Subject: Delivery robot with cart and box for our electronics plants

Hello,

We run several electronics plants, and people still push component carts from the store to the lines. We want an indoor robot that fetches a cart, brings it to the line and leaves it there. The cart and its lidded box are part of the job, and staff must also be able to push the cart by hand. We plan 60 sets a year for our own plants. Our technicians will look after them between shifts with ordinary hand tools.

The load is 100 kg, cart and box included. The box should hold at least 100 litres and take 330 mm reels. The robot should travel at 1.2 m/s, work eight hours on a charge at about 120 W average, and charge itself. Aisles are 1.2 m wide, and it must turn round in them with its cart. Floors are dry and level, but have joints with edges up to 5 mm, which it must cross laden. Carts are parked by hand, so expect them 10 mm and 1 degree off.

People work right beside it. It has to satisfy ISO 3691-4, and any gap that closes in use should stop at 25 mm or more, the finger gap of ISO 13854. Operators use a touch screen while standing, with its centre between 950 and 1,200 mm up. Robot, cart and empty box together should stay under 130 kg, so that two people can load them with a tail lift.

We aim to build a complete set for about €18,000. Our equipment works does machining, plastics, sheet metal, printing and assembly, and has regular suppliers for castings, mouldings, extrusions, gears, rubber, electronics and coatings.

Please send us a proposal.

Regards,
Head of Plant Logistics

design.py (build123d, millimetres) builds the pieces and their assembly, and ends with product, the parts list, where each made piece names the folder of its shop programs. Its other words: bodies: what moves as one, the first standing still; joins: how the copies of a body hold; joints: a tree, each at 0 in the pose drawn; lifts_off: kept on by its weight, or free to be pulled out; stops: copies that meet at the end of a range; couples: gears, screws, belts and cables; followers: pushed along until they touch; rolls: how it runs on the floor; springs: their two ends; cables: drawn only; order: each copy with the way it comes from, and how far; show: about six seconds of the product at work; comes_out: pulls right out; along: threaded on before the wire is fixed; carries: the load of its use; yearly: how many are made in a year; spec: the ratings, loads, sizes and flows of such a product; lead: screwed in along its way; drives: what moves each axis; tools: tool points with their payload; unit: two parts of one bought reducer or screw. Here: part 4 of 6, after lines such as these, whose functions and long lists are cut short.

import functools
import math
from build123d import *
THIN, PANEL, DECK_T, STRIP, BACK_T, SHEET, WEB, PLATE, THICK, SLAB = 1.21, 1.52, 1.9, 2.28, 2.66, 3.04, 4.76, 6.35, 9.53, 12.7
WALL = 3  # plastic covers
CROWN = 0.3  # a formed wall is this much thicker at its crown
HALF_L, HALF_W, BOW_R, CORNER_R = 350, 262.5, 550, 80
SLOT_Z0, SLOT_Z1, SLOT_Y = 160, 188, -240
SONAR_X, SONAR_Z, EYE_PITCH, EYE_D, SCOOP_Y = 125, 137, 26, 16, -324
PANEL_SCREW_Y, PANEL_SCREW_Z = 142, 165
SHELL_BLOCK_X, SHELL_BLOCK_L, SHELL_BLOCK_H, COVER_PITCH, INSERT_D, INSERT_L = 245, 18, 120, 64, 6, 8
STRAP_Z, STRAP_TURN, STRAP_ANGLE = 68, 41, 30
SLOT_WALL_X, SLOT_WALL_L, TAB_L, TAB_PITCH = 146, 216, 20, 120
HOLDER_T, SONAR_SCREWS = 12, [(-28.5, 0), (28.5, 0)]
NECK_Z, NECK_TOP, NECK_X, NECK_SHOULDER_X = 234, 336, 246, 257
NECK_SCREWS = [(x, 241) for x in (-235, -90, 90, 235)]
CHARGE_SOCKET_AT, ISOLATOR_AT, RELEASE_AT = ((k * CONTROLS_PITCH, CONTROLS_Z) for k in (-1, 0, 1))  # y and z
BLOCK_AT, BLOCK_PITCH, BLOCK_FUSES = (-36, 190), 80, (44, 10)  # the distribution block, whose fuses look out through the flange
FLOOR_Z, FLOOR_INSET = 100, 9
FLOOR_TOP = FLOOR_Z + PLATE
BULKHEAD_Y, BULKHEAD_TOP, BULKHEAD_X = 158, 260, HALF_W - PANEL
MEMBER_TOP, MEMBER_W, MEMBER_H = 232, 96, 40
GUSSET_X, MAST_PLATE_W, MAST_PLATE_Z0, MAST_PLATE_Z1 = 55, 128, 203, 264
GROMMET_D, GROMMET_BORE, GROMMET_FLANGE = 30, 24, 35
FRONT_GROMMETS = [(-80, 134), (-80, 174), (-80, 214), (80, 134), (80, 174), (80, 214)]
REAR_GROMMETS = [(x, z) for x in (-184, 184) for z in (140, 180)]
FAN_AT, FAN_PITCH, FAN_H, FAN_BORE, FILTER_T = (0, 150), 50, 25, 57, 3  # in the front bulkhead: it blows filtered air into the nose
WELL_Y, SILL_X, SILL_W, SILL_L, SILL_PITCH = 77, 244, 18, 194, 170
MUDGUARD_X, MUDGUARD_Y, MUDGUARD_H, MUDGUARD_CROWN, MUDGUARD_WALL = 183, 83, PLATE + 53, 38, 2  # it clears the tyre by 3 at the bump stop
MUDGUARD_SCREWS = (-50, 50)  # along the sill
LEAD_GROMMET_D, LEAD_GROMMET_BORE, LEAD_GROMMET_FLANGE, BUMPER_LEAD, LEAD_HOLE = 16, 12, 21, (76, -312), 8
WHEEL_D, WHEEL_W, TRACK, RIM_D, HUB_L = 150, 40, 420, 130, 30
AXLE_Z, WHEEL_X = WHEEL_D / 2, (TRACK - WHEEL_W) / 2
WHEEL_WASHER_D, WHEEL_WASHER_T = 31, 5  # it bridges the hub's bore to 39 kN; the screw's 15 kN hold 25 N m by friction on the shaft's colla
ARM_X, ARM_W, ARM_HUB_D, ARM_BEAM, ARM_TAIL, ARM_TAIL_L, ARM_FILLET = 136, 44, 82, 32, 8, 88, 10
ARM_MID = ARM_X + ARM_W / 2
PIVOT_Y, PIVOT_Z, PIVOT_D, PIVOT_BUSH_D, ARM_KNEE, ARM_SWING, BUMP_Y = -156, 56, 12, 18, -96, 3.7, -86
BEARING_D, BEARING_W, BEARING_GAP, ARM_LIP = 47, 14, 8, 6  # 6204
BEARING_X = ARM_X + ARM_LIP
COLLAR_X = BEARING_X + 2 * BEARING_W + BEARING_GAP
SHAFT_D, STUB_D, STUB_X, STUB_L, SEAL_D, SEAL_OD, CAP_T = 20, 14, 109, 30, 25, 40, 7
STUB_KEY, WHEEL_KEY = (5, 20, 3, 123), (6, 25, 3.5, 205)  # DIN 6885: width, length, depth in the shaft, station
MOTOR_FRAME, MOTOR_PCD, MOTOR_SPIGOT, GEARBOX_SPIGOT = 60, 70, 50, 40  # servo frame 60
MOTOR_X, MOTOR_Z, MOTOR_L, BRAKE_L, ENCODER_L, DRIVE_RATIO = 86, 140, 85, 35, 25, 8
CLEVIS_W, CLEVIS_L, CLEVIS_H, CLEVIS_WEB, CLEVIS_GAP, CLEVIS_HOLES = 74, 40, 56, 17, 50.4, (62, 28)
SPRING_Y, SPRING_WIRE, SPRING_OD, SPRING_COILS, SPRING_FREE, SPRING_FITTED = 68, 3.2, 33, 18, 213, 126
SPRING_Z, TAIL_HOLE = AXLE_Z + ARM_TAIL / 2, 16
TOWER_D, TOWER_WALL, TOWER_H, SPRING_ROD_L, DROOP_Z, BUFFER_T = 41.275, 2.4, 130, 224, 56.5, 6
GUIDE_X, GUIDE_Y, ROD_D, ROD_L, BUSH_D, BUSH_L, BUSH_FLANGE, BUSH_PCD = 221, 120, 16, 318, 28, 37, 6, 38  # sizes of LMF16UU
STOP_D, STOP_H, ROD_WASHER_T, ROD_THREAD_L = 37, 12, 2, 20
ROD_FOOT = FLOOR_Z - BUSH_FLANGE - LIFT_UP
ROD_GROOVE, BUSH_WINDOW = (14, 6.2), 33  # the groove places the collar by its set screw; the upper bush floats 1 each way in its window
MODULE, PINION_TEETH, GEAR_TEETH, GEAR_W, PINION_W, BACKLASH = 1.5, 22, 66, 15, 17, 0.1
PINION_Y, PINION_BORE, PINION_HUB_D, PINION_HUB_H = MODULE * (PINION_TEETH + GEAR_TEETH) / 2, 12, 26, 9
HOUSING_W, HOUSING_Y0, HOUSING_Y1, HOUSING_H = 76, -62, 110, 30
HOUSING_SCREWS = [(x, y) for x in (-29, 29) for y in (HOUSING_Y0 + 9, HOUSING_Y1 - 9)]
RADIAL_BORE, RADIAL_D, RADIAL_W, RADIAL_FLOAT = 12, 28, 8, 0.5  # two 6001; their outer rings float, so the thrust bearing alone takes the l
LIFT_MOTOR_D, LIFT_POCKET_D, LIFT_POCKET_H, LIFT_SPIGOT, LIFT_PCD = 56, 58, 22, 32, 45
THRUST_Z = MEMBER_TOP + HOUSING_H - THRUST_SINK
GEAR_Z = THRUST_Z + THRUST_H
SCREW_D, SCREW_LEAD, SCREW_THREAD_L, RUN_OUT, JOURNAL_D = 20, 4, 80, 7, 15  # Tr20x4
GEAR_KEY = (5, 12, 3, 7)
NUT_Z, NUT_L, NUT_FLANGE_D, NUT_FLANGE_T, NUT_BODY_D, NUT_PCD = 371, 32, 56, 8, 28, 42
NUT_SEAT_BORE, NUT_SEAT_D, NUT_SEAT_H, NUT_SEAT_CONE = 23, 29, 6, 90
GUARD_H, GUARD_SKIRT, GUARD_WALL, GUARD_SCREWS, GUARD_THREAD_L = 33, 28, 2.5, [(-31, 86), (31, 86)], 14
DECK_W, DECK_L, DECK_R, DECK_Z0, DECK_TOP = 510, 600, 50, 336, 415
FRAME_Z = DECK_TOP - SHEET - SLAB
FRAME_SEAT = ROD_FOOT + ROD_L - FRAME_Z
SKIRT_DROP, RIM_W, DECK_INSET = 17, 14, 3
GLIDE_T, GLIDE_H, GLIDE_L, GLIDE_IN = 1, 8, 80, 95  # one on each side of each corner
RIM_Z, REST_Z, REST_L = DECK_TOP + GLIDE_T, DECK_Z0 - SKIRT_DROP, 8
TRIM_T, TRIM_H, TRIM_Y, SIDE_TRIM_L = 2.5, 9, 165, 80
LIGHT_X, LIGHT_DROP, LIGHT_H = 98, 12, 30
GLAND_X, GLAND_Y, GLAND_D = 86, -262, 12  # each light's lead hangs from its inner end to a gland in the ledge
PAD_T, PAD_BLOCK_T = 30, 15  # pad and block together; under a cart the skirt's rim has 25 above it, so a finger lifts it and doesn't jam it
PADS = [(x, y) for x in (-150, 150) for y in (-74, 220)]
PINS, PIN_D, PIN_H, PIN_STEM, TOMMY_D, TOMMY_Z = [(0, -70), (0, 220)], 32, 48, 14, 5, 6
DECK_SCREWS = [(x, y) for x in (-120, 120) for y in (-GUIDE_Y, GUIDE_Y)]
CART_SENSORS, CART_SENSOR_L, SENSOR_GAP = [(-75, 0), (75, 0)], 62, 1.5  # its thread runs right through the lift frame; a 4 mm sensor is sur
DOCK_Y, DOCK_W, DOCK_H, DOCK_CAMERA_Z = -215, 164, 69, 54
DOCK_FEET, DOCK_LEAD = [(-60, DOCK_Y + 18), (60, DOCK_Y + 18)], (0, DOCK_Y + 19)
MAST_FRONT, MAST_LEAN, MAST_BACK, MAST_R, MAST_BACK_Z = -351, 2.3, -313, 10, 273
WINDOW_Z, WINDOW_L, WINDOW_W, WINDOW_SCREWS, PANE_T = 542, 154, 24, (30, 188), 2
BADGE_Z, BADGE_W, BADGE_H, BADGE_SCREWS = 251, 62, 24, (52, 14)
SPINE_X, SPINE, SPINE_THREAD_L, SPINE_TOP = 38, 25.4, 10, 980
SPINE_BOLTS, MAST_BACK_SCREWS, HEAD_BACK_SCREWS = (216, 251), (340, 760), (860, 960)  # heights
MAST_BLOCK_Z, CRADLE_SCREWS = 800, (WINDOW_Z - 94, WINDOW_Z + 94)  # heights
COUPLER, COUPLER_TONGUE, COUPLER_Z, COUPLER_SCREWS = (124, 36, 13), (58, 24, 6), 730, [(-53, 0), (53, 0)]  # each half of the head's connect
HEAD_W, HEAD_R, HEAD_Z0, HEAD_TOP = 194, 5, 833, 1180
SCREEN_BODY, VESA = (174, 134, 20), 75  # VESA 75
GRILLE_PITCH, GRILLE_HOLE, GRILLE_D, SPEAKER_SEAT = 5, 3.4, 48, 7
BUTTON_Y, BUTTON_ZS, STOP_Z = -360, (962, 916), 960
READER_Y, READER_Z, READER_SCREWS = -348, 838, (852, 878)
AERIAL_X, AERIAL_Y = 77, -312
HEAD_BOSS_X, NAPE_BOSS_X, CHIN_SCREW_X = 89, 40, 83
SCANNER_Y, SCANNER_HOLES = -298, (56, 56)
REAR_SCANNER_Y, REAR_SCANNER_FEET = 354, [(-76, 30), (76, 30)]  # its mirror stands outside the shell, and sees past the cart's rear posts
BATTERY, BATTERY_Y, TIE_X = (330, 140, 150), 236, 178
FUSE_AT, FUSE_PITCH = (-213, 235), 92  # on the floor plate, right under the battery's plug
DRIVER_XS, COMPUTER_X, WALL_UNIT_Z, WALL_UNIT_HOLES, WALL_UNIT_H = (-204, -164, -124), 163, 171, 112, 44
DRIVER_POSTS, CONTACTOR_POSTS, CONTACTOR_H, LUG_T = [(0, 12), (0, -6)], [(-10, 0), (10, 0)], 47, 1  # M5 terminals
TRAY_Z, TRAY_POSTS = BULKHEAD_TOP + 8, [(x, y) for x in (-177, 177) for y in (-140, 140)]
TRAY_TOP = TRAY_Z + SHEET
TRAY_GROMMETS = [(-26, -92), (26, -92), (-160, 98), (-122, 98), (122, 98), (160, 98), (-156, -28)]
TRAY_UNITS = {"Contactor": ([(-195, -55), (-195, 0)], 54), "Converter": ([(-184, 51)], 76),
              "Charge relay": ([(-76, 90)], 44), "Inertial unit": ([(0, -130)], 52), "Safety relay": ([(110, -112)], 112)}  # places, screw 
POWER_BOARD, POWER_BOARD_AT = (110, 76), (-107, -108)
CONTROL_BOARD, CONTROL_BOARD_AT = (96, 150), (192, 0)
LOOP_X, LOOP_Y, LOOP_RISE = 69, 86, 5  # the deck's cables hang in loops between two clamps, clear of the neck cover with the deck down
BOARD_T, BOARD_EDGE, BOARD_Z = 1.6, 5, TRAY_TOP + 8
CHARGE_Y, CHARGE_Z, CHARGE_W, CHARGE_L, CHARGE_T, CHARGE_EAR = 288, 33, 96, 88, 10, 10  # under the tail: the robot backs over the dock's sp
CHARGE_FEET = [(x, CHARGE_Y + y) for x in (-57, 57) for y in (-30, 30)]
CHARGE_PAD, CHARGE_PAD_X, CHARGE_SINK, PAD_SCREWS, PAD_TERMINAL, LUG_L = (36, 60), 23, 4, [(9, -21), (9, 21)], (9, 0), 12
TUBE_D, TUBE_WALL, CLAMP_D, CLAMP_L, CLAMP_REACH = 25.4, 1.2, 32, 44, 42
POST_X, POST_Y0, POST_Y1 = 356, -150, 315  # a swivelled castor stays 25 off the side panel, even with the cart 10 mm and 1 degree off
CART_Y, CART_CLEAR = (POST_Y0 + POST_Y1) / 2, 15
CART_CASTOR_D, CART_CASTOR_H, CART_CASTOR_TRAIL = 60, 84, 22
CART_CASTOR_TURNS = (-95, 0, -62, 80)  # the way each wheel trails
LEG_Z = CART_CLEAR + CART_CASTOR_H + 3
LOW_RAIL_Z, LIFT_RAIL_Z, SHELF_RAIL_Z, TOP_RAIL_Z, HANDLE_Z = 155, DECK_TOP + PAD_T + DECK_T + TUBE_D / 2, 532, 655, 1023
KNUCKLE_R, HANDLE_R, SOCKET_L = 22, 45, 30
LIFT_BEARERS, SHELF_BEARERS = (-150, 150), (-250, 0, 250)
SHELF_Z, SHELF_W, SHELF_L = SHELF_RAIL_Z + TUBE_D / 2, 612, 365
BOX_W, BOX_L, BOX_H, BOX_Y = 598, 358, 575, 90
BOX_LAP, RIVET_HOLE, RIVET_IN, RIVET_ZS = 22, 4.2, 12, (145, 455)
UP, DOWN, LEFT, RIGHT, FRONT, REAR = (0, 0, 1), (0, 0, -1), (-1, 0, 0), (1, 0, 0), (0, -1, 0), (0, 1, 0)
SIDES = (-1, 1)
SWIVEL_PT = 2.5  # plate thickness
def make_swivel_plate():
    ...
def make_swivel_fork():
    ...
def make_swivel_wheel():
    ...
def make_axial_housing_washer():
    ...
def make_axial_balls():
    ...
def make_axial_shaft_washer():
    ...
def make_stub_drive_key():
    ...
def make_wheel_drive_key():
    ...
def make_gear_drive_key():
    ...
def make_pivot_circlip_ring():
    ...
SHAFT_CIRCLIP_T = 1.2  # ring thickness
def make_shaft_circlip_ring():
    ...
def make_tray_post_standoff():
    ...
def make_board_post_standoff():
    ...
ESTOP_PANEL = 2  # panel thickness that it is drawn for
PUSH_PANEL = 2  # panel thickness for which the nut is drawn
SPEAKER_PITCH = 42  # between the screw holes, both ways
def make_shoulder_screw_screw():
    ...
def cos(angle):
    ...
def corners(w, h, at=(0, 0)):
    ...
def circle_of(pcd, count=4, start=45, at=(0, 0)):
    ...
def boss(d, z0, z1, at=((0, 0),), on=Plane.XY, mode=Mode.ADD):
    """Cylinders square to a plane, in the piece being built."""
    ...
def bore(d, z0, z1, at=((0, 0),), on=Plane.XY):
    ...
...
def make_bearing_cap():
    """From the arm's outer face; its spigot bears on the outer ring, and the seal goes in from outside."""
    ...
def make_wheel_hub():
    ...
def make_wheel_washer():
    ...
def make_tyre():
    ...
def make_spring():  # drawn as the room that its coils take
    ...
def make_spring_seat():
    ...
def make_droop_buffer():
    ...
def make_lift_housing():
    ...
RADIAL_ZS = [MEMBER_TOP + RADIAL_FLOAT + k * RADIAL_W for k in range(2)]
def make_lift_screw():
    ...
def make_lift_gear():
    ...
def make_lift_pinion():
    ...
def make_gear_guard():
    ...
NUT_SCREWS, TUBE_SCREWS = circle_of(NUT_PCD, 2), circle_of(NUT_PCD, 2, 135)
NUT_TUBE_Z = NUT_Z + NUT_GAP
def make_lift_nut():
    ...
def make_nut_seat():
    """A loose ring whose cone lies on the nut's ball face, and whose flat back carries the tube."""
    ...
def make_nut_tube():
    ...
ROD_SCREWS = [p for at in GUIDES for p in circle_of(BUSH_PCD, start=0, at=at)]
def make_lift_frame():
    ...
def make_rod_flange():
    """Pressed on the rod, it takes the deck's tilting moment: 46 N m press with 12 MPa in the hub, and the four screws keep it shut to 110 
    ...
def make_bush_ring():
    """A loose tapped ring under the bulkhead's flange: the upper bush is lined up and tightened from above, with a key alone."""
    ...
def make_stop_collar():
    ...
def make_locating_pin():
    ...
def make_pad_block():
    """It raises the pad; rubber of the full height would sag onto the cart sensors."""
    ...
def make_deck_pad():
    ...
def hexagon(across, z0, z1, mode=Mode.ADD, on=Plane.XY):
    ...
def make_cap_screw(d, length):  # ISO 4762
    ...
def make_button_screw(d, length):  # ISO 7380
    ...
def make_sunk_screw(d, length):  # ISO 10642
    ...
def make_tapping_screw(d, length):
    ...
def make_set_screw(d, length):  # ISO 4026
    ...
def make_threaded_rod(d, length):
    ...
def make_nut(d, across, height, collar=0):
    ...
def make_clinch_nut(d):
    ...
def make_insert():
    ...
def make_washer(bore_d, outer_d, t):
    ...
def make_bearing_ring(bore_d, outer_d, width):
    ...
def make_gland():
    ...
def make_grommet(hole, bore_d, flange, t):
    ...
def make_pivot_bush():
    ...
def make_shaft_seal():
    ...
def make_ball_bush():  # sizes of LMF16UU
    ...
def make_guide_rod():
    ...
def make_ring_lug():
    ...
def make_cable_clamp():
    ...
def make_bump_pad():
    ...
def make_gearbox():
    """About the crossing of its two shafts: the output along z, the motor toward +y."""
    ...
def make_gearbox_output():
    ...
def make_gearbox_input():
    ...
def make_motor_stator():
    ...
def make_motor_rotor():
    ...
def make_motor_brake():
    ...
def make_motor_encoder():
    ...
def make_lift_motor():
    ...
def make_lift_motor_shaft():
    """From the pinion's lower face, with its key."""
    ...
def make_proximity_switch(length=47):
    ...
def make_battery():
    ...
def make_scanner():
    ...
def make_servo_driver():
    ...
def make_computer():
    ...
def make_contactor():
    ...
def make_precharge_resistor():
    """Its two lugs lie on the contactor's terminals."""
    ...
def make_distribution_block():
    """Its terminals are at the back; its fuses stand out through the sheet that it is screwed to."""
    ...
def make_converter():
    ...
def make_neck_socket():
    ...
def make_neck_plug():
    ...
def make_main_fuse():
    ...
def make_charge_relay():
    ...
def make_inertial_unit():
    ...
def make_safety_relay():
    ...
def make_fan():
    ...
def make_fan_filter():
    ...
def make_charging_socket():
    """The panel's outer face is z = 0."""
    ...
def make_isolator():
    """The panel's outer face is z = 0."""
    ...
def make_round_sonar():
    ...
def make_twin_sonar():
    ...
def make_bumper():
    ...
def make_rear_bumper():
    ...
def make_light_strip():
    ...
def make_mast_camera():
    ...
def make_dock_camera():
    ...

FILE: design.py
def make_signal_tower():
    with BuildPart() as tower:
        spin([(0, -14), (5, -14), (5, 0), (10, 0), (10, 5), (6, 8), (6, 118), (13, 124), (13, 136), (5, 136), (5, 160), (13, 160),
              *[p for z in (185, 210) for p in ((13, z - 1), (12, z), (13, z + 1))], (13, 255, 5), (0, 255)])
    return tower.part


def make_tower_lens():
    with BuildPart() as lens:
        boss(26, 136, 160)
        bore(10, 136, 160)
    return lens.part


def make_stub_antenna():
    with BuildPart() as antenna:
        spin([(0, -11), (3, -11), (3, 0), (9.5, 0), (8.5, 61, 4), (0, 61)])
    return antenna.part


def make_whip_antenna():
    with BuildPart() as antenna:
        spin([(0, -11), (3, -11), (3, 0), (7, 0), (7, 54), (5, 54), (5, 74), (6.5, 74), (3.5, 200, 2.5), (0, 200)])
    return antenna.part


def make_antenna_ferrule():
    with BuildPart() as ferrule:
        boss(14, 54, 74)
        bore(10, 54, 74)
    return ferrule.part


def clamp_bolt(on):
    """The ears and bolt that draw a pipe clamp's two halves together."""
    pad(16, 16, 6, -3, 3, on=on)
    boss(9, 3, 8, on=on)
    hexagon(9, -7, -3, on=on)


def make_pipe_clamp(turns):
    """A sleeve along z with a socket toward each of the angles."""
    sockets = [Plane.YZ.rotated((0, 0, turn)) for turn in turns]
    with BuildPart() as clamp:
        boss(CLAMP_D, -CLAMP_L / 2, CLAMP_L / 2)
        for turn, on in zip(turns, sockets):
            boss(CLAMP_D - 1, 0, CLAMP_REACH, on=on)
            clamp_bolt(Plane(Rot(0, 0, turn) * Plane.XZ.location * Pos(23, -21)))
        bore(TUBE_D, -CLAMP_L, CLAMP_L)
        for on in sockets:
            bore(TUBE_D, CLAMP_D / 2, CLAMP_REACH, on=on)
    return clamp.part


def make_pipe_elbow(r):
    """About the crossing of its tubes: one socket looks down, the other toward +x."""
    with BuildPart() as elbow:
        with BuildSketch(Plane.XY.offset(-r)):
            Circle(CLAMP_D / 2 - 2)
        revolve(axis=Axis((r, 0, -r), REAR), revolution_arc=90)
        for on in (Plane((0, 0, 0), z_dir=DOWN), Plane.YZ):
            boss(CLAMP_D, r - 3, r + SOCKET_L, on=on)
            bore(TUBE_D, r, r + SOCKET_L, on=on)
        inside = r - (r - 17) * cos(45)
        clamp_bolt(Plane(Plane.XZ * Pos(inside, -inside)))
        for on in (Plane((0, 0, 0), z_dir=DOWN), Plane.YZ):
            bore(TUBE_D, r, r + SOCKET_L, on=on)
    return elbow.part


def make_leg_insert():
    r = TUBE_D / 2 - TUBE_WALL - 0.15
    with BuildPart() as insert:
        spin([(5, -3), (TUBE_D / 2, -3), (TUBE_D / 2, 0), (r, 0), (r, 23), (r - 1, 25), (5, 25)])
    return insert.part


# ---------------------------------------------------------------- Where each copy lies

HOME, ABOUT = Location(), Rot(0, 0, 180)
AXLES = [Plane((0, 0, AXLE_Z), REAR, (s, 0, 0)).location for s in SIDES]  # z runs outward along the axle
PIVOTS = [axle * Pos(*arm_pivot(s), ARM_MID) for axle, s in zip(AXLES, SIDES)]
MOTORS = [Pos(s * MOTOR_X, 0, MOTOR_Z) * Rot(0, 0, 90 - 90 * s) for s in SIDES]
FRONT_WALL = Plane.XZ.offset(BULKHEAD_Y)
LEFT_PANEL = Plane.YZ.offset(-HALF_W)
FAN_FACE = Plane((FAN_AT[0], SHEET - BULKHEAD_Y, FAN_AT[1]), RIGHT, REAR)
ISOLATOR, BRAKE_RELEASE, CHARGE_SOCKET = (SERVICE_FACE * Pos(*at) * Rot(180, 0, 0) for at in (ISOLATOR_AT, RELEASE_AT, CHARGE_SOCKET_AT))
SCANNERS = [Pos(0, SCANNER_Y, FLOOR_TOP + WEB), Pos(0, REAR_SCANNER_Y, FLOOR_TOP + WEB) * ABOUT]
COUPLER_FACE = Plane((0, MAST_BACK - SPINE, COUPLER_Z), RIGHT, FRONT)
PINION = Pos(0, PINION_Y, GEAR_Z - 1) * Rot(0, 0, 180 + 180 / PINION_TEETH)
# The collars are the deck's lower stop; the right rear one trips both limit switches
COLLARS = [Pos(x, y, COLLAR_Z) * Rot(0, 0, 180 * (x < 0)) for x, y in GUIDES]
STOP_BUTTONS = [Plane((-HEAD_W / 2, BUTTON_Y, STOP_Z), REAR, LEFT).location, ABOUT * REAR_STOP]
PUSH_BUTTONS = [seat((HEAD_W / 2, BUTTON_Y, z), RIGHT) for z in BUTTON_ZS] + [BRAKE_RELEASE]
LIGHTS = [Pos(s * (DECK_W / 2 - DECK_R), DECK_R - DECK_L / 2, DECK_Z0 - LIGHT_DROP) for s in SIDES]
SPRINGS = [(s * ARM_MID, SPRING_Y) for s in SIDES]
TIES = [(s * TIE_X, BATTERY_Y) for s in SIDES]
TERMINALS = [Pos(x, y, TRAY_TOP + CONTACTOR_H) for x, y in TRAY_UNITS["Contactor"][0]]
POST_TOP = SHEET + WALL_UNIT_H + 4
TOWER_TOP, BATTERY_TOP = FLOOR_TOP + TOWER_H, FLOOR_TOP + STRIP + BATTERY[2]
BASE_FORKS = [Pos(x, y, FLOOR_Z) * Rot(0, 0, -90) for x, y in CASTORS]
POSTS = corners(2 * POST_X, POST_Y1 - POST_Y0, (0, CART_Y))
CART_FORKS = [Pos(x, y, CART_CLEAR + CART_CASTOR_H) * Rot(0, 0, turn) for (x, y), turn in zip(POSTS, CART_CASTOR_TURNS)]
BEARERS = [(x, LIFT_RAIL_Z) for x in LIFT_BEARERS] + [(x, SHELF_RAIL_Z) for x in SHELF_BEARERS]


def level(points, z, way=UP):
    return [Pos(x, y, z) * Rot(180 * (way == DOWN), 0, 0) for x, y in points]


def upright(points, y, way):
    return [Plane((x, y, z), RIGHT, way).location for x, z in points]


def on_face(face, points, z=0, inward=False):
    return [face * Pos(x, y, z) * Rot(180 * inward, 0, 0) for x, y in points]


def on_pads(points, z, inward=False):
    return [place for face in CHARGE_PADS for place in on_face(face, points, z, inward)]


def on_axles(*stations, at=((0, 0),)):
    return [axle * Pos(x, y, station) for axle in AXLES for station in stations for x, y in at]


def in_keyway(key, shaft_d):
    return Plane((shaft_d / 2 - key[2], 0, key[3]), UP, RIGHT).location


def bulkhead_nuts(holes):
    """As they lie in the front bulkhead: in its wall, and under its top flange."""
    return upright(NECK_SCREWS + holes, SHEET - BULKHEAD_Y, REAR) + level(TRAY_POSTS[::2], BULKHEAD_TOP - SHEET, DOWN)


AT = {
    # Chassis
    "Floor plate": [Pos(0, 0, FLOOR_Z)],
    "Front bulkhead": [Pos(0, -BULKHEAD_Y)],
    "Rear bulkhead": [ABOUT * Pos(0, -BULKHEAD_Y)],
    "Cross member": [Pos(0, 0, MEMBER_TOP)],
    "Mast gusset": [Plane.YZ.offset(s * GUSSET_X - WEB / 2).location for s in SIDES],
    "Mast plate": upright([(0, 0)], MAST_BACK + THICK, FRONT),
    "Bumper carrier": [turn * Pos(0, BOW_R - HALF_L) for turn in (HOME, ABOUT)],
    "Spring tower": level(SPRINGS, FLOOR_TOP),
    "Tower cap": level(SPRINGS, TOWER_TOP),
    "Battery tray": [Pos(0, BATTERY_Y, FLOOR_TOP)],
    "Front clinch nut": bulkhead_nuts(DRIVER_SCREWS + COMPUTER_SCREWS),
    "Rear clinch nut": [ABOUT * place for place in bulkhead_nuts([])],
    "Panel nut": [seat((s * (BULKHEAD_X - SHEET), e * PANEL_SCREW_Y, PANEL_SCREW_Z), (-s, 0, 0)) for e in SIDES for s in SIDES],
    "Housing nut": level(HOUSING_SCREWS, MEMBER_TOP - SHEET, DOWN),
    "Bulkhead grommet": upright(FRONT_GROMMETS, -BULKHEAD_Y, FRONT) + upright(REAR_GROMMETS, BULKHEAD_Y, REAR),
    "Floor grommet": level([BUMPER_LEAD], FLOOR_TOP),
    "Castor plate": level(CASTORS, FLOOR_Z),
    "Castor fork": BASE_FORKS,
    "Castor wheel": BASE_FORKS,
    "Castor screw": level(CASTOR_SCREWS, FLOOR_Z - SWIVEL_PT, DOWN),
    "Bumper": [HOME],
    "Rear bumper": [ABOUT],
    "Wheel sill": level([(s * SILL_X, 0) for s in SIDES], FLOOR_TOP),
    "Sill screw": level(SILL_SCREWS, FLOOR_TOP + PLATE),
    "Mudguard": [turn * Pos(0, 0, FLOOR_TOP) for turn in (ABOUT, HOME)],
    "Mudguard screw": level([(s * SILL_X, y) for s in SIDES for y in MUDGUARD_SCREWS], FLOOR_TOP + PLATE + 2 * MUDGUARD_WALL),
    # Wheel drives, the left one first
    "Left drive arm": on_axles(ARM_X)[:1],
    "Right drive arm": on_axles(ARM_X)[1:],
    "Pivot bush": [pivot * Rot(turn, 0, 0) * Pos(0, 0, ARM_W / 2) for pivot in PIVOTS for turn in (0, 180)],
    "Clevis": level([(s * ARM_MID, PIVOT_Y) for s in SIDES], FLOOR_Z, DOWN),
    "Clevis screw": level(CLEVIS_SCREWS, FLOOR_Z - CLEVIS_H, DOWN),
    "Pivot pin": PIVOTS,
    "Pivot circlip": [pivot * Rot(turn, 0, 0) * Pos(0, 0, PIN_GROOVE) for pivot in PIVOTS for turn in (0, 180)],
    "Wheel bearing outer ring": on_axles(BEARING_X, COLLAR_X - BEARING_W),
    "Wheel bearing inner ring": on_axles(BEARING_X, COLLAR_X - BEARING_W),
    "Inner spacer": on_axles(BEARING_X + BEARING_W),
    "Outer spacer": on_axles(BEARING_X + BEARING_W),
    "Wheel shaft": on_axles(STUB_X),
    "Shaft circlip": on_axles(BEARING_X - SHAFT_CIRCLIP_T),
    "Gearbox key": [axle * in_keyway(STUB_KEY, STUB_D) for axle in AXLES],
    "Wheel key": [axle * in_keyway(WHEEL_KEY, SHAFT_D) for axle in AXLES],
    "Bearing cap": on_axles(ARM_X + ARM_W),
    "Shaft seal": on_axles(ARM_X + ARM_W - 0.3),
    "Cap screw": on_axles(ARM_X + ARM_W + CAP_T - 4, at=circle_of(MOTOR_PCD)),
    "Wheel hub": on_axles(WHEEL_X),
    "Tyre": on_axles(WHEEL_X),
    "Wheel washer": on_axles(WHEEL_X + HUB_L),
    "Wheel screw": on_axles(WHEEL_X + HUB_L + WHEEL_WASHER_T),
    "Gearbox": [axle * Pos(0, 0, MOTOR_X) * Rot(0, 0, 90 - 90 * s) for axle, s in zip(AXLES, SIDES)],
    "Gearbox output": on_axles(MOTOR_X),
    "Gearbox input": MOTORS,
    "Motor stator": MOTORS,
    "Motor rotor": MOTORS,
    "Motor brake": MOTORS,
    "Motor encoder": MOTORS,
    "Motor screw": [motor * Pos(x, y, 7) for motor in MOTORS for x, y in circle_of(MOTOR_PCD)],
    "Spring": level(SPRINGS, SPRING_Z),
    "Spring seat": level(SPRINGS, SPRING_Z + SPRING_FITTED),
    "Seat nut": level(SPRINGS, SPRING_Z + SPRING_FITTED + 6),
    "Spring rod": level(SPRINGS, TOWER_TOP + 20),
    "Tower nut": level(SPRINGS, TOWER_TOP + SLAB),
    "Droop buffer": level(SPRINGS, DROOP_Z, DOWN),
    "Droop washer": level(SPRINGS, DROOP_Z - BUFFER_T, DOWN),
    "Droop nut": level(SPRINGS, DROOP_Z - BUFFER_T - 2, DOWN),
    "Bump pad": level([(s * ARM_MID, BUMP_Y) for s in SIDES], FLOOR_Z),
    # Lift and deck
    "Lift housing": [Pos(0, 0, MEMBER_TOP)],
    "Housing screw": level(HOUSING_SCREWS, MEMBER_TOP + HOUSING_H),
    "Lift bearing outer ring": [Pos(0, 0, z) for z in RADIAL_ZS],
    "Lift bearing inner ring": [Pos(0, 0, z) for z in RADIAL_ZS],
    "Thrust housing washer": [Pos(0, 0, THRUST_Z)],
    "Thrust balls": [Pos(0, 0, THRUST_Z)],
    "Thrust shaft washer": [Pos(0, 0, THRUST_Z)],
    "Lift screw": [Pos(0, 0, GEAR_Z)],
    "Lift gear": [Pos(0, 0, GEAR_Z)],
    "Gear key": [Pos(0, 0, GEAR_Z) * in_keyway(GEAR_KEY, JOURNAL_D)],
    "Journal nut": level([(0, 0)], RADIAL_ZS[0], DOWN),
    "Lift motor": [Pos(0, PINION_Y, MEMBER_TOP + LIFT_POCKET_H)],
    "Lift motor shaft": [PINION],
    "Lift motor screw": level(circle_of(LIFT_PCD, at=(0, PINION_Y)), MEMBER_TOP + HOUSING_H),
    "Lift pinion": [PINION],
    "Pinion set screw": [PINION * seat((0, -PINION_BORE / 2 - 6, PINION_W + PINION_HUB_H / 2), FRONT)],
    "Gear guard": [Pos(0, 0, MEMBER_TOP + HOUSING_H)],
    "Guard screw": level(GUARD_SCREWS, MEMBER_TOP + HOUSING_H + GUARD_H),
    "Lift nut": [Pos(0, 0, NUT_Z)],
    "Nut seat": level([(0, 0)], NUT_TUBE_Z + NUT_SEAT_H, DOWN),
    "Nut tube": [Pos(0, 0, NUT_TUBE_Z)],
    "Shoulder screw": level(NUT_SCREWS, NUT_TUBE_Z, DOWN),
    "Tube screw": level(TUBE_SCREWS, FRAME_Z + SLAB),
    "Ball bush": level(GUIDES, FLOOR_Z) + level(GUIDES, BULKHEAD_TOP, DOWN),
    "Bush screw": level(BUSH_SCREWS, FLOOR_Z - 1.9, DOWN),
    "Upper bush screw": level(BUSH_SCREWS, BULKHEAD_TOP + 1.9),
    "Bush ring": level(GUIDES, BULKHEAD_TOP - SHEET - PLATE),
    "Guide rod": level(GUIDES, FRAME_Z + FRAME_SEAT),
    "Rod flange": level(GUIDES, FRAME_Z, DOWN),
    "Rod screw": level(ROD_SCREWS, FRAME_Z + SLAB),
    "Stop washer": level(GUIDES, ROD_FOOT, DOWN),
    "Stop washer screw": level(GUIDES, ROD_FOOT - ROD_WASHER_T, DOWN),
    "Stop collar": COLLARS,
    "Collar set screw": [collar * seat((ROD_GROOVE[0] / 2 + 10, 0, STOP_H / 2), RIGHT) for collar in COLLARS],
    "Limit switch": upright(LIMIT_SWITCHES, GUIDE_Y + STOP_D / 2 + 2, FRONT),
    "Limit switch nut": upright(LIMIT_SWITCHES, BULKHEAD_Y, REAR),
    "Lift frame": [Pos(0, 0, FRAME_Z)],
    "Deck top": [Pos(0, 0, DECK_TOP - SHEET)],
    "Deck dome": [Pos(0, 0, DECK_TOP)],
    "Deck glide": [Rot(0, 0, 90 * k) * Pos(s * (along / 2 - GLIDE_IN), across / 2 - DECK_INSET, DECK_TOP - SHEET / 2) * Rot(-90, 0, 0)
                   for k, (along, across) in enumerate(2 * ((DECK_W, DECK_L), (DECK_L, DECK_W))) for s in SIDES],
    "Deck rim": [Pos(0, 0, RIM_Z)],
    "Deck skirt": [turn * Pos(0, 0, DECK_Z0) for turn in (ABOUT, HOME)],
    "Rear edge trim": [Pos(0, 0, DECK_Z0)],
    "Side edge trim": [Pos(s * DECK_W / 2, -TRIM_Y - SIDE_TRIM_L / 2, DECK_Z0) * Rot(0, 0, 90 - 90 * s) for s in SIDES],
    "Deck screw": level(DECK_SCREWS, DECK_TOP),
    "Pad block": level(PADS, DECK_TOP),
    "Deck pad": level(PADS, DECK_TOP + PAD_BLOCK_T),
    "Locating pin": level(PINS, DECK_TOP),
    "Cart sensor": level(CART_SENSORS, DECK_TOP + PAD_T - SENSOR_GAP),
    "Cart sensor nut": level(CART_SENSORS, DECK_TOP),
    "Light diffuser": [light * Pos(0, 0, LIGHT_H / 2) * Rot(0, 90 - 90 * s, 0) for light, s in zip(LIGHTS, SIDES)],
    "Light strip": [light * Pos(0, 0, LIGHT_DROP / 2) * Rot(0, 90 - 90 * s, 0) for light, s in zip(LIGHTS, SIDES)],
    "Dock bracket": [Pos(0, DOCK_Y, DECK_TOP)],
    "Dock bracket screw": level(DOCK_FEET, DECK_TOP + DECK_T),
    "Dock bracket nut": level(DOCK_FEET, DECK_TOP - SHEET, DOWN),
    "Dock camera": upright([(0, DECK_TOP + DOCK_CAMERA_Z)], DOCK_Y + DECK_T, REAR),
    "Dock camera screw": upright([(s * 22.5, DECK_TOP + DOCK_CAMERA_Z) for s in SIDES], DOCK_Y, FRONT),
    "Deck cable clamp": level([(LOOP_X, LOOP_Y - 3)], FRAME_Z, DOWN),
    "Tray cable clamp": level([(LOOP_X, LOOP_Y - 1)], TRAY_TOP),
    "Deck grommet": level([DOCK_LEAD], DECK_TOP),
    # Electrics
    "Battery": [Pos(0, BATTERY_Y, FLOOR_TOP + STRIP)],
    "Battery bar": [Pos(0, BATTERY_Y, BATTERY_TOP)],
    "Tie rod": level(TIES, FLOOR_Z + 174),
    "Tie nut": level(TIES, BATTERY_TOP + WEB),
    "Main fuse": [Pos(*FUSE_AT, FLOOR_TOP) * Rot(0, 0, 90)],
    "Holder screw": level(FUSE_SCREWS, FLOOR_TOP + 3),
    "Scanner plate": [SCANNERS[0] * Rot(0, 180, 0)],
    "Rear scanner plate": [SCANNERS[1] * Rot(0, 180, 0)],
    "Scanner": SCANNERS,
    "Scanner screw": [place for scanner in SCANNERS for place in on_face(scanner, corners(*SCANNER_HOLES), -WEB, True)],
    "Scanner plate screw": level(SCANNER_PLATE_SCREWS, FLOOR_TOP + WEB),
    "Driver plate": on_face(FRONT_WALL, [(DRIVER_XS[1], WALL_UNIT_Z)]),
    "Servo driver": on_face(FRONT_WALL, [(x, WALL_UNIT_Z) for x in DRIVER_XS], SHEET),
    "Driver screw": on_face(FRONT_WALL, DRIVER_SCREWS, SHEET + 2),
    "Bus bar": on_face(FRONT_WALL, [(DRIVER_XS[1], WALL_UNIT_Z + z) for _, z in DRIVER_POSTS], POST_TOP),
    "Bus bar screw": on_face(FRONT_WALL, [(x, WALL_UNIT_Z + z) for _, z in DRIVER_POSTS for x in DRIVER_XS], POST_TOP + SHEET),
    "Computer": on_face(FRONT_WALL, [(COMPUTER_X, WALL_UNIT_Z)]),
    "Computer screw": on_face(FRONT_WALL, COMPUTER_SCREWS, 2),
    "Tray standoff": level(TRAY_POSTS, BULKHEAD_TOP),
    "Equipment tray": [Pos(0, 0, TRAY_Z)],
    "Tray screw": level(TRAY_POSTS, TRAY_TOP),
    "Tray grommet": level(TRAY_GROMMETS, TRAY_TOP),
    **{name: level(places, TRAY_TOP) for name, (places, _) in TRAY_UNITS.items()},
    "Tray clinch nut": level(UNIT_SCREWS, TRAY_Z, DOWN),
    "Distribution block": on_face(SERVICE_FACE, [BLOCK_AT], SHEET),
    "Block screw": on_face(SERVICE_FACE * Pos(*BLOCK_AT), BLOCK_SCREWS, 0, True),
    "Unit screw": level(UNIT_SCREWS, TRAY_TOP + 3),
    "Precharge resistor": TERMINALS[:1],
    "Terminal screw": [top * Pos(x, y, lug) for top, lug in zip(TERMINALS, (LUG_T, 0)) for x, y in CONTACTOR_POSTS],
    "Board standoff": level(BOARD_POSTS, TRAY_TOP),
    "Power board": level([POWER_BOARD_AT], BOARD_Z),
    "Controller board": level([CONTROL_BOARD_AT], BOARD_Z),
    "Board screw": level(BOARD_POSTS, BOARD_Z + BOARD_T),
    "Charge block": [HOME],
    "Charge block screw": level(CHARGE_FEET, FLOOR_Z - CHARGE_EAR, DOWN),
    "Charge pad": [face.location for face in CHARGE_PADS],
    "Charge pad screw": on_pads(PAD_SCREWS, WEB),
    "Charge pad nut": on_pads(PAD_SCREWS, CHARGE_SINK - CHARGE_T, True),
    "Lug screw": on_pads([PAD_TERMINAL], WEB),
    "Charge lug": on_pads([PAD_TERMINAL], 0, True),
    "Lug nut": on_pads([PAD_TERMINAL], -LUG_T, True),
    # Covers
    "Neck cover": [turn * FRONT_WALL.location for turn in (HOME, ABOUT)],
    "Neck screw": on_face(FRONT_WALL, NECK_SCREWS[::3], PANEL) + [ABOUT * place for place in on_face(FRONT_WALL, NECK_SCREWS, PANEL)],
    "Skirt rest": level(corners(2 * NECK_SHOULDER_X - REST_L - 1, 2 * BULKHEAD_Y + PANEL), REST_Z),
    "Ledge plate": [HOME],
    "Ledge screw": on_face(FRONT_WALL, NECK_SCREWS[1:3], 2 * PANEL),
    "Ledge gland": [place * Pos(0, 0, -PANEL) * Rot(180, 0, 0) for place in GLANDS],
    "Gland nut": GLANDS,
    "Left front shell": [HOME],
    "Right front shell": [HOME],
    "Front skirt": [HOME],
    "Slot shelf": [Pos(0, 0, SLOT_Z0 - WALL), Pos(0, 0, SLOT_Z1)],
    "Slot wall": upright([(s * SLOT_WALL_X, (SLOT_Z0 + SLOT_Z1) / 2) for s in SIDES], SLOT_Y, REAR),
    "Seam strap": [Pos(s * corner_centre()[0], corner_centre()[1], STRAP_Z) * Rot(0, 0, s * STRAP_TURN) for s in SIDES],
    "Sonar holder": level([(s * SONAR_X, HOLDER_Y) for s in SIDES], FLOOR_TOP),
    "Twin sonar": upright([(s * SONAR_X, SONAR_Z) for s in SIDES], HOLDER_Y, FRONT),
    "Sonar screw": upright([(s * SONAR_X + x, SONAR_Z) for s in SIDES for x, _ in SONAR_SCREWS], HOLDER_Y + HOLDER_T + 2, REAR),
    "Rear shell": [ABOUT],
    "Round sonar": [ABOUT * place for place in rear_sonar_seats()],
    "Shell block": [turn * Pos(s * SHELL_BLOCK_X, -BULKHEAD_Y, SHELL_BLOCK_Z) * Rot(0, 90 - 90 * s, 0) for turn in (HOME, ABOUT) for s in SIDES],
    "Cover insert": upright(COVER_SCREWS, -BULKHEAD_Y, REAR) + upright(COVER_SCREWS[::-1], BULKHEAD_Y, FRONT),
    "Cover screw": upright(COVER_SCREWS, SHEET - BULKHEAD_Y, REAR) + upright(COVER_SCREWS, BULKHEAD_Y - SHEET, FRONT),
    "Left panel": [LEFT_PANEL.location],
    "Service recess": on_face(LEFT_PANEL, [ISOLATOR_AT], PANEL),
    "Right panel": [ABOUT * LEFT_PANEL.location],
    "Panel screw": [seat((s * HALF_W, e * PANEL_SCREW_Y, PANEL_SCREW_Z), (s, 0, 0)) for s in SIDES for e in SIDES],
    "Fan": [FAN_FACE.location],
    "Fan screw": on_face(FRONT_WALL, FAN_SCREWS, THIN),
    "Finger guard": on_face(FRONT_WALL, [FAN_AT]),
    "Fan filter": on_face(FAN_FACE, [(0, 0)], FAN_H),
    "Filter screw": on_face(FAN_FACE, corners(FAN_PITCH, FAN_PITCH), FAN_H + FILTER_T),
    "Isolator": [ISOLATOR],
    "Isolator nut": [ISOLATOR],
    "Charging socket": [CHARGE_SOCKET],
    "Charging socket nut": [CHARGE_SOCKET * Pos(0, 0, -SHEET - 2.5)],
    # Mast and head
    "Spine": level([(s * SPINE_X, MAST_BACK - SPINE / 2) for s in SIDES], MAST_PLATE_Z0),
    "Spine bolt": upright([(s * SPINE_X, z) for s in SIDES for z in SPINE_BOLTS], MAST_BACK - SPINE, FRONT),
    "Mast back": upright([(0, 0)], MAST_BACK + BACK_T, FRONT),
    "Mast back screw": upright([(s * SPINE_X, z) for s in SIDES for z in MAST_BACK_SCREWS], MAST_BACK + BACK_T, REAR),
    "Camera cradle": [Pos(0, MAST_BACK, WINDOW_Z)],
    "Cradle screw": upright([(0, z) for z in CRADLE_SCREWS], MAST_BACK + BACK_T, REAR),
    "Mast camera": on_face(mast_face(WINDOW_Z), [(0, 0)], -WALL - 2.1),
    "Mast window": on_face(mast_face(WINDOW_Z), [(0, 0)], -WALL - 2),
    "Neck socket": [COUPLER_FACE.location],
    "Neck socket screw": on_face(COUPLER_FACE, [(s * SPINE_X, 0) for s in SIDES], 4),
    "Neck plug": on_face(COUPLER_FACE, [(0, 0)], COUPLER[2]),
    "Neck plug screw": on_face(COUPLER_FACE, COUPLER_SCREWS, 2 * COUPLER[2]),
    "Mast cover": [HOME],
    "Lower mast block": [Pos(0, MAST_BACK, BADGE_Z)],
    "Lower block screw": upright([(0, BADGE_Z)], MAST_BACK - 8, FRONT),
    "Upper mast block": [Pos(0, MAST_BACK, MAST_BLOCK_Z)],
    "Mast block screw": upright([(0, MAST_BLOCK_Z)], MAST_BACK + BACK_T, REAR),
    "Window screw": on_face(mast_face(WINDOW_Z), corners(*WINDOW_SCREWS), CROWN - 0.1),
    "Badge": on_face(mast_face(BADGE_Z), [(0, 0)], CROWN),
    "Badge screw": on_face(mast_face(BADGE_Z), corners(*BADGE_SCREWS), THIN + CROWN),
    "Head shell": [HOME],
    "Screen housing": [HOME],
    "Head back": [HOME],
    "Head shell screw": [place * Pos(0, 0, BACK_T) for place in HEAD_BOSSES],
    "Head back screw": upright([(s * SPINE_X, z) for s in SIDES for z in HEAD_BACK_SCREWS], MAST_BACK + BACK_T, REAR),
    "Touch screen": on_face(SCREEN_FACE, [(0, 0)], 0),
    "Screen panel": on_face(SCREEN_FACE, [(0, 0)], 0),
    "Screen clamp": on_face(SCREEN_FACE, [(0, 0)], -SCREEN_BODY[2]),
    "Screen screw": on_face(SCREEN_FACE, corners(VESA, VESA), -SCREEN_BODY[2] - PANEL, True),
    **{f"Speaker {part}": on_face(GRILLE_FACE, [(0, 0)], -SPEAKER_SEAT - 0.8) for part in ("frame", "magnet", "cone", "terminals")},
    "Speaker screw": on_face(GRILLE_FACE, corners(SPEAKER_PITCH, SPEAKER_PITCH), -2),
    "Speaker nut": on_face(GRILLE_FACE, corners(SPEAKER_PITCH, SPEAKER_PITCH), -SPEAKER_SEAT - 0.8, True),

    "Chin camera": [CHIN_FACE.location],
    "Chin screw": on_face(CHIN_FACE, [(s * CHIN_SCREW_X, 0) for s in SIDES], -14, True),
    "Code reader": [Pos(-HEAD_W / 2, READER_Y, READER_Z)],
    "Reader screw": [seat((WALL - HEAD_W / 2, READER_Y, z), RIGHT) for z in READER_SCREWS],
    "Stop button body": STOP_BUTTONS,
    "Stop button": STOP_BUTTONS,
    "Stop button nut": [place * Pos(0, 0, ESTOP_PANEL - WALL - sag) for place, sag in zip(STOP_BUTTONS, (0, 0.1))],
    "Stop button contacts": STOP_BUTTONS,
    "Push button body": PUSH_BUTTONS,
    "Push button": PUSH_BUTTONS,
    "Push button nut": [place * Pos(0, 0, PUSH_PANEL - t) for place, t in zip(PUSH_BUTTONS, (WALL, WALL, SHEET))],
    "Signal tower": level([(-AERIAL_X, AERIAL_Y)], HEAD_TOP),
    "Signal lens": level([(-AERIAL_X, AERIAL_Y)], HEAD_TOP),
    "Signal tower nut": level([(-AERIAL_X, AERIAL_Y)], HEAD_TOP - WALL, DOWN),
    "Stub antenna": level([(0, AERIAL_Y)], HEAD_TOP),
    "Whip antenna": level([(AERIAL_X, AERIAL_Y)], HEAD_TOP),
    "Antenna ferrule": level([(AERIAL_X, AERIAL_Y)], HEAD_TOP),
    "Antenna nut": level([(0, AERIAL_Y), (AERIAL_X, AERIAL_Y)], HEAD_TOP - WALL, DOWN),
    # Cart; posts and what sits on them go left front, left rear, right front, right rear
    "Front post": level(POSTS[::2], LEG_Z),
    "Rear post": level(POSTS[1::2], LEG_Z),
    "Side rail": upright([(s * POST_X, z) for s in SIDES for z in (LOW_RAIL_Z, LIFT_RAIL_Z)] + BEARERS, POST_Y0 + CLAMP_D / 2, REAR),
    "Top rail": upright([(s * POST_X, TOP_RAIL_Z) for s in SIDES], POST_Y0 + KNUCKLE_R, REAR),
    "Cross rail": [seat((CLAMP_D / 2 - POST_X, y, z), RIGHT) for z in (LIFT_RAIL_Z, SHELF_RAIL_Z) for y in (POST_Y0, POST_Y1)],
    "Handle": [seat((HANDLE_R - POST_X, POST_Y1, HANDLE_Z), RIGHT)],
    "Tee clamp": [Pos(x, y, LOW_RAIL_Z) * Rot(0, 0, 90 if y < 0 else -90) for x, y in POSTS]
    + [Pos(x, y, SHELF_RAIL_Z) * Rot(0, 0, 180 * (x > 0)) for x, y in POSTS]
    + [Pos(x, y, TOP_RAIL_Z) * Rot(0, 0, -90) for x, y in POSTS[1::2]]
    + [Plane((x, y, z), way, RIGHT).location for x, z in BEARERS for y, way in ((POST_Y0, REAR), (POST_Y1, FRONT))],
    "Corner clamp": [Pos(x, y, LIFT_RAIL_Z) * Rot(0, 0, turn) for (x, y), turn in zip(POSTS, (0, -90, 90, 180))],
    "Rail elbow": [Pos(x, y, TOP_RAIL_Z) * Rot(0, 0, 90) for x, y in POSTS[::2]],
    "Handle elbow": [Pos(x, y, HANDLE_Z) * Rot(0, 0, 180 * (x > 0)) for x, y in POSTS[1::2]],
    "Leg insert": level(POSTS, LEG_Z),
    "Cart castor stem": CART_FORKS,
    "Cart castor fork": CART_FORKS,
    "Cart castor wheel": [fork * seat((CART_CASTOR_TRAIL, 0, CART_CASTOR_D / 2 - CART_CASTOR_H), FRONT) for fork in CART_FORKS],
    "Docking plate": [Pos(0, 0, DECK_TOP + PAD_T)],
    "Cart shelf": [Pos(0, BOX_Y, SHELF_Z)],
    "Box floor": [Pos(0, BOX_Y, SHELF_Z + THIN)],
    "Box wall": [Pos(0, BOX_Y, SHELF_Z + 2 * THIN) * turn for turn in (ABOUT, HOME)],
    "Box rivet": [seat((s * BOX_W / 2, BOX_Y + s * (RIVET_IN - BOX_L / 2), SHELF_Z + 2 * THIN + z), (s, 0, 0)) for s in SIDES for z in RIVET_ZS],
    "Box lid": [Pos(0, BOX_Y, SHELF_Z + BOX_H)],
}


def placed(name, piece):
    return [place * piece for place in AT[name]]


if __name__ == "__main__":
    assembly = Compound(children=[
        *placed("Floor plate", make_floor_plate()),  # Floor plate
        *placed("Front bulkhead", make_front_bulkhead()),  # Front bulkhead
        *placed("Rear bulkhead", make_rear_bulkhead()),  # Rear bulkhead
        *placed("Cross member", make_cross_member()),  # Cross member
        *placed("Mast gusset", make_mast_gusset()),  # Mast gusset
        *placed("Mast plate", make_mast_plate()),  # Mast plate
        *placed("Bumper carrier", make_bumper_carrier()),  # Bumper carrier
        *placed("Spring tower", make_spring_tower()),  # Spring tower
        *placed("Tower cap", make_tower_cap()),  # Tower cap
        *placed("Battery tray", make_battery_tray()),  # Battery tray
        *placed("Front clinch nut", make_clinch_nut(4)),  # Front clinch nut
        *placed("Rear clinch nut", make_clinch_nut(4)),  # Rear clinch nut
        *placed("Panel nut", make_clinch_nut(6)),  # Panel nut
        *placed("Housing nut", make_clinch_nut(6)),  # Housing nut
        *placed("Bulkhead grommet", make_grommet(GROMMET_D, GROMMET_BORE, GROMMET_FLANGE, SHEET)),  # Bulkhead grommet
        *placed("Floor grommet", make_grommet(LEAD_GROMMET_D, LEAD_GROMMET_BORE, LEAD_GROMMET_FLANGE, PLATE)),  # Floor grommet
        *placed("Castor plate", make_swivel_plate()),  # Castor plate
        *placed("Castor fork", make_swivel_fork()),  # Castor fork
        *placed("Castor wheel", make_swivel_wheel()),  # Castor wheel
        *placed("Castor screw", make_cap_screw(8, 10)),  # Castor screw
        *placed("Bumper", make_bumper()),  # Bumper
        *placed("Rear bumper", make_rear_bumper()),  # Rear bumper
        *placed("Wheel sill", make_wheel_sill()),  # Wheel sill
        *placed("Sill screw", make_cap_screw(8, 12)),  # Sill screw
        *placed("Mudguard", make_mudguard()),  # Mudguard
        *placed("Mudguard screw", make_button_screw(4, 10)),  # Mudguard screw
        *placed("Left drive arm", make_left_drive_arm()),  # Left drive arm
        *placed("Right drive arm", make_right_drive_arm()),  # Right drive arm
        *placed("Pivot bush", make_pivot_bush()),  # Pivot bush
        *placed("Clevis", make_clevis()),  # Clevis
        *placed("Clevis screw", make_cap_screw(5, 65)),  # Clevis screw
        *placed("Pivot pin", make_pivot_pin()),  # Pivot pin
        *placed("Pivot circlip", make_pivot_circlip_ring()),  # Pivot circlip
        *placed("Wheel bearing outer ring", make_bearing_ring(28.8, BEARING_D, BEARING_W)),  # Wheel bearing outer ring
        *placed("Wheel bearing inner ring", make_bearing_ring(SHAFT_D, 28.6, BEARING_W)),  # Wheel bearing inner ring
        *placed("Inner spacer", make_inner_spacer()),  # Inner spacer
        *placed("Outer spacer", make_outer_spacer()),  # Outer spacer
        *placed("Wheel shaft", make_wheel_shaft()),  # Wheel shaft
        *placed("Shaft circlip", make_shaft_circlip_ring()),  # Shaft circlip
        *placed("Gearbox key", make_stub_drive_key()),  # Gearbox key
        *placed("Wheel key", make_wheel_drive_key()),  # Wheel key
        *placed("Bearing cap", make_bearing_cap()),  # Bearing cap
        *placed("Shaft seal", make_shaft_seal()),  # Shaft seal
        *placed("Cap screw", make_cap_screw(5, 55)),  # Cap screw
        *placed("Wheel hub", make_wheel_hub()),  # Wheel hub
        *placed("Tyre", make_tyre()),  # Tyre
        *placed("Wheel washer", make_wheel_washer()),  # Wheel washer
        *placed("Wheel screw", make_cap_screw(8, 25)),  # Wheel screw
        *placed("Gearbox", make_gearbox()),  # Gearbox
        *placed("Gearbox output", make_gearbox_output()),  # Gearbox output
        *placed("Gearbox input", make_gearbox_input()),  # Gearbox input
        *placed("Motor stator", make_motor_stator()),  # Motor stator
        *placed("Motor rotor", make_motor_rotor()),  # Motor rotor
        *placed("Motor brake", make_motor_brake()),  # Motor brake
        *placed("Motor encoder", make_motor_encoder()),  # Motor encoder
        *placed("Motor screw", make_cap_screw(5, 16)),  # Motor screw
        *placed("Spring", make_spring()),  # Spring
        *placed("Spring seat", make_spring_seat()),  # Spring seat
        *placed("Seat nut", make_nut(10, 16, 5)),  # Seat nut
        *placed("Spring rod", make_threaded_rod(10, SPRING_ROD_L)),  # Spring rod
        *placed("Tower nut", make_nut(10, 16, 5)),  # Tower nut
        *placed("Droop buffer", make_droop_buffer()),  # Droop buffer
        *placed("Droop washer", make_washer(10.5, 20, 2)),  # Droop washer
        *placed("Droop nut", make_nut(10, 16, 8.4, 3)),  # Droop nut
        *placed("Bump pad", make_bump_pad()),  # Bump pad
        *placed("Lift housing", make_lift_housing()),  # Lift housing
        *placed("Housing screw", make_cap_screw(6, 40)),  # Housing screw
        *placed("Lift bearing outer ring", make_bearing_ring(18.2, RADIAL_D, RADIAL_W)),  # Lift bearing outer ring
        *placed("Lift bearing inner ring", make_bearing_ring(RADIAL_BORE, 18, RADIAL_W)),  # Lift bearing inner ring
        *placed("Thrust housing washer", make_axial_housing_washer()),  # Thrust housing washer
        *placed("Thrust balls", make_axial_balls()),  # Thrust balls
        *placed("Thrust shaft washer", make_axial_shaft_washer()),  # Thrust shaft washer
        *placed("Lift screw", make_lift_screw()),  # Lift screw
        *placed("Lift gear", make_lift_gear()),  # Lift gear
        *placed("Gear key", make_gear_drive_key()),  # Gear key
        *placed("Journal nut", make_nut(10, 16, 8.4, 3)),  # Journal nut
        *placed("Lift motor", make_lift_motor()),  # Lift motor
        *placed("Lift motor shaft", make_lift_motor_shaft()),  # Lift motor shaft
        *placed("Lift motor screw", make_sunk_screw(4, 16)),  # Lift motor screw
        *placed("Lift pinion", make_lift_pinion()),  # Lift pinion
        *placed("Pinion set screw", make_set_screw(4, 6)),  # Pinion set screw
        *placed("Gear guard", make_gear_guard()),  # Gear guard
        *placed("Guard screw", make_cap_screw(4, 45)),  # Guard screw
        *placed("Lift nut", make_lift_nut()),  # Lift nut
        *placed("Shoulder screw", make_shoulder_screw_screw()),  # Shoulder screw
        *placed("Nut seat", make_nut_seat()),  # Nut seat
        *placed("Nut tube", make_nut_tube()),  # Nut tube
        *placed("Tube screw", make_sunk_screw(5, 20)),  # Tube screw
        *placed("Ball bush", make_ball_bush()),  # Ball bush
        *placed("Bush screw", make_cap_screw(4, 8)),  # Bush screw
        *placed("Upper bush screw", make_cap_screw(4, 12)),  # Upper bush screw
        *placed("Bush ring", make_bush_ring()),  # Bush ring
        *placed("Guide rod", make_guide_rod()),  # Guide rod
        *placed("Rod flange", make_rod_flange()),  # Rod flange
        *placed("Rod screw", make_sunk_screw(5, 20)),  # Rod screw
        *placed("Stop washer", make_washer(8.4, 24, ROD_WASHER_T)),  # Stop washer
        *placed("Stop washer screw", make_button_screw(8, 16)),  # Stop washer screw
        *placed("Stop collar", make_stop_collar()),  # Stop collar
        *placed("Collar set screw", make_set_screw(6, 10)),  # Collar set screw
        *placed("Limit switch", make_proximity_switch()),  # Limit switch
        *placed("Limit switch nut", make_nut(12, 15, 2.5)),  # Limit switch nut
        *placed("Lift frame", make_lift_frame()),  # Lift frame
        *placed("Deck top", make_deck_top()),  # Deck top
        *placed("Deck dome", make_deck_dome()),  # Deck dome
        *placed("Deck glide", make_deck_glide()),  # Deck glide
        *placed("Deck rim", make_deck_rim()),  # Deck rim
        *placed("Deck skirt", make_deck_skirt()),  # Deck skirt
        *placed("Rear edge trim", make_rear_trim()),  # Rear edge trim
        *placed("Side edge trim", make_side_trim()),  # Side edge trim
        *placed("Deck screw", make_button_screw(5, 12)),  # Deck screw
        *placed("Pad block", make_pad_block()),  # Pad block
        *placed("Deck pad", make_deck_pad()),  # Deck pad
        *placed("Locating pin", make_locating_pin()),  # Locating pin
        *placed("Cart sensor", make_proximity_switch(CART_SENSOR_L)),  # Cart sensor
        *placed("Cart sensor nut", make_nut(12, 15, 2.5)),  # Cart sensor nut
        *placed("Light diffuser", make_light_diffuser()),  # Light diffuser
        *placed("Light strip", make_light_strip()),  # Light strip
        *placed("Dock bracket", make_dock_bracket()),  # Dock bracket
        *placed("Dock bracket screw", make_button_screw(4, 8)),  # Dock bracket screw
        *placed("Dock bracket nut", make_clinch_nut(4)),  # Dock bracket nut
        *placed("Dock camera", make_dock_camera()),  # Dock camera
        *placed("Dock camera screw", make_button_screw(4, 8)),  # Dock camera screw
        *placed("Deck grommet", make_grommet(LEAD_GROMMET_D, LEAD_GROMMET_BORE, LEAD_GROMMET_FLANGE, SHEET)),  # Deck grommet
        *placed("Deck cable clamp", make_cable_clamp()),  # Deck cable clamp
        *placed("Tray cable clamp", make_cable_clamp()),  # Tray cable clamp
        *placed("Battery", make_battery()),  # Battery
        *placed("Battery bar", make_battery_bar()),  # Battery bar
        *placed("Tie rod", make_threaded_rod(6, 174)),  # Tie rod
        *placed("Tie nut", make_nut(6, 10, 5.2, 1.8)),  # Tie nut
        *placed("Scanner plate", make_scanner_plate()),  # Scanner plate
        *placed("Rear scanner plate", make_rear_scanner_plate()),  # Rear scanner plate
        *placed("Scanner", make_scanner()),  # Scanner
        *placed("Scanner screw", make_sunk_screw(5, 12)),  # Scanner screw
        *placed("Scanner plate screw", make_cap_screw(5, 12)),  # Scanner plate screw
        *placed("Driver plate", make_driver_plate()),  # Driver plate
        *placed("Servo driver", make_servo_driver()),  # Servo driver
        *placed("Driver screw", make_button_screw(4, 12)),  # Driver screw
        *placed("Bus bar", make_bus_bar()),  # Bus bar
        *placed("Bus bar screw", make_button_screw(5, 10)),  # Bus bar screw
        *placed("Computer", make_computer()),  # Computer
        *placed("Computer screw", make_button_screw(4, 8)),  # Computer screw
        *placed("Tray standoff", make_tray_post_standoff()),  # Tray standoff
        *placed("Equipment tray", make_equipment_tray()),  # Equipment tray
        *placed("Tray screw", make_button_screw(4, 8)),  # Tray screw
        *placed("Tray grommet", make_grommet(GROMMET_D, GROMMET_BORE, GROMMET_FLANGE, SHEET)),  # Tray grommet
        *placed("Contactor", make_contactor()),  # Contactor
        *placed("Precharge resistor", make_precharge_resistor()),  # Precharge resistor
        *placed("Terminal screw", make_button_screw(5, 8)),  # Terminal screw
        *placed("Distribution block", make_distribution_block()),  # Distribution block
        *placed("Block screw", make_button_screw(4, 10)),  # Block screw
        *placed("Converter", make_converter()),  # Converter
        *placed("Main fuse", make_main_fuse()),  # Main fuse
        *placed("Holder screw", make_button_screw(4, 10)),  # Holder screw
        *placed("Charge relay", make_charge_relay()),  # Charge relay
        *placed("Inertial unit", make_inertial_unit()),  # Inertial unit
        *placed("Safety relay", make_safety_relay()),  # Safety relay
        *placed("Unit screw", make_button_screw(4, 10)),  # Unit screw
        *placed("Tray clinch nut", make_clinch_nut(4)),  # Tray clinch nut
        *placed("Board standoff", make_board_post_standoff()),  # Board standoff
        *placed("Power board", make_power_board()),  # Power board
        *placed("Controller board", make_controller_board()),  # Controller board
        *placed("Board screw", make_button_screw(3, 6)),  # Board screw
        *placed("Charge block", make_charge_block()),  # Charge block
        *placed("Charge block screw", make_button_screw(5, 16)),  # Charge block screw
        *placed("Charge pad", make_charge_pad()),  # Charge pad
        *placed("Charge pad screw", make_sunk_screw(4, 16)),  # Charge pad screw
        *placed("Charge pad nut", make_nut(4, 7, 3.2, 1.8)),  # Charge pad nut
        *placed("Lug screw", make_sunk_screw(5, 16)),  # Lug screw
        *placed("Charge lug", make_ring_lug()),  # Charge lug
        *placed("Lug nut", make_nut(5, 8, 4.7, 1.5)),  # Lug nut
        *placed("Neck cover", make_neck_cover()),  # Neck cover
        *placed("Neck screw", make_button_screw(4, 8)),  # Neck screw
        *placed("Skirt rest", make_skirt_rest()),  # Skirt rest
        *placed("Ledge plate", make_ledge_plate()),  # Ledge plate
        *placed("Ledge screw", make_button_screw(4, 10)),  # Ledge screw
        *placed("Ledge gland", make_gland()),  # Ledge gland
        *placed("Gland nut", make_nut(GLAND_D, 17, 5)),  # Gland nut
        *placed("Left front shell", make_left_front_shell()),  # Left front shell
        *placed("Right front shell", make_right_front_shell()),  # Right front shell
        *placed("Front skirt", make_front_skirt()),  # Front skirt
        *placed("Slot shelf", make_slot_shelf()),  # Slot shelf
        *placed("Slot wall", make_slot_wall()),  # Slot wall
        *placed("Seam strap", make_seam_strap()),  # Seam strap
        *placed("Sonar holder", make_sonar_holder()),  # Sonar holder
        *placed("Twin sonar", make_twin_sonar()),  # Twin sonar
        *placed("Sonar screw", make_tapping_screw(2.9, 9.5)),  # Sonar screw
        *placed("Rear shell", make_rear_shell()),  # Rear shell
        *placed("Round sonar", make_round_sonar()),  # Round sonar
        *placed("Shell block", make_shell_block()),  # Shell block
        *placed("Cover insert", make_insert()),  # Cover insert
        *placed("Cover screw", make_button_screw(5, 10)),  # Cover screw
        *placed("Left panel", make_left_panel()),  # Left panel
        *placed("Service recess", make_service_recess()),  # Service recess
        *placed("Right panel", make_right_panel()),  # Right panel
        *placed("Panel screw", make_button_screw(6, 10)),  # Panel screw
        *placed("Fan", make_fan()),  # Fan
        *placed("Fan screw", make_button_screw(4, 12)),  # Fan screw
        *placed("Finger guard", make_finger_guard()),  # Finger guard
        *placed("Fan filter", make_fan_filter()),  # Fan filter
        *placed("Filter screw", make_button_screw(4, 10)),  # Filter screw
        *placed("Isolator", make_isolator()),  # Isolator
        *placed("Isolator nut", make_nut(22, 26, 2.5)),  # Isolator nut
        *placed("Charging socket", make_charging_socket()),  # Charging socket
        *placed("Charging socket nut", make_nut(22, 26, 2.5)),  # Charging socket nut
        *placed("Spine", make_spine()),  # Spine
        *placed("Spine bolt", make_button_screw(8, 35)),  # Spine bolt
        *placed("Mast back", make_mast_back()),  # Mast back
        *placed("Mast back screw", make_button_screw(4, 10)),  # Mast back screw
        *placed("Camera cradle", make_camera_cradle()),  # Camera cradle
        *placed("Cradle screw", make_tapping_screw(3.5, 13)),  # Cradle screw
        *placed("Mast camera", make_mast_camera()),  # Mast camera
        *placed("Mast window", make_mast_window()),  # Mast window
        *placed("Neck socket", make_neck_socket()),  # Neck socket
        *placed("Neck socket screw", make_button_screw(4, 12)),  # Neck socket screw
        *placed("Neck plug", make_neck_plug()),  # Neck plug
        *placed("Neck plug screw", make_button_screw(4, 20)),  # Neck plug screw
        *placed("Mast cover", make_mast_cover()),  # Mast cover
        *placed("Lower mast block", make_lower_mast_block()),  # Lower mast block
        *placed("Lower block screw", make_cap_screw(4, 16)),  # Lower block screw
        *placed("Upper mast block", make_upper_mast_block()),  # Upper mast block
        *placed("Mast block screw", make_tapping_screw(3.5, 13)),  # Mast block screw
        *placed("Window screw", make_tapping_screw(2.9, 9.5)),  # Window screw
        *placed("Badge", make_badge()),  # Badge
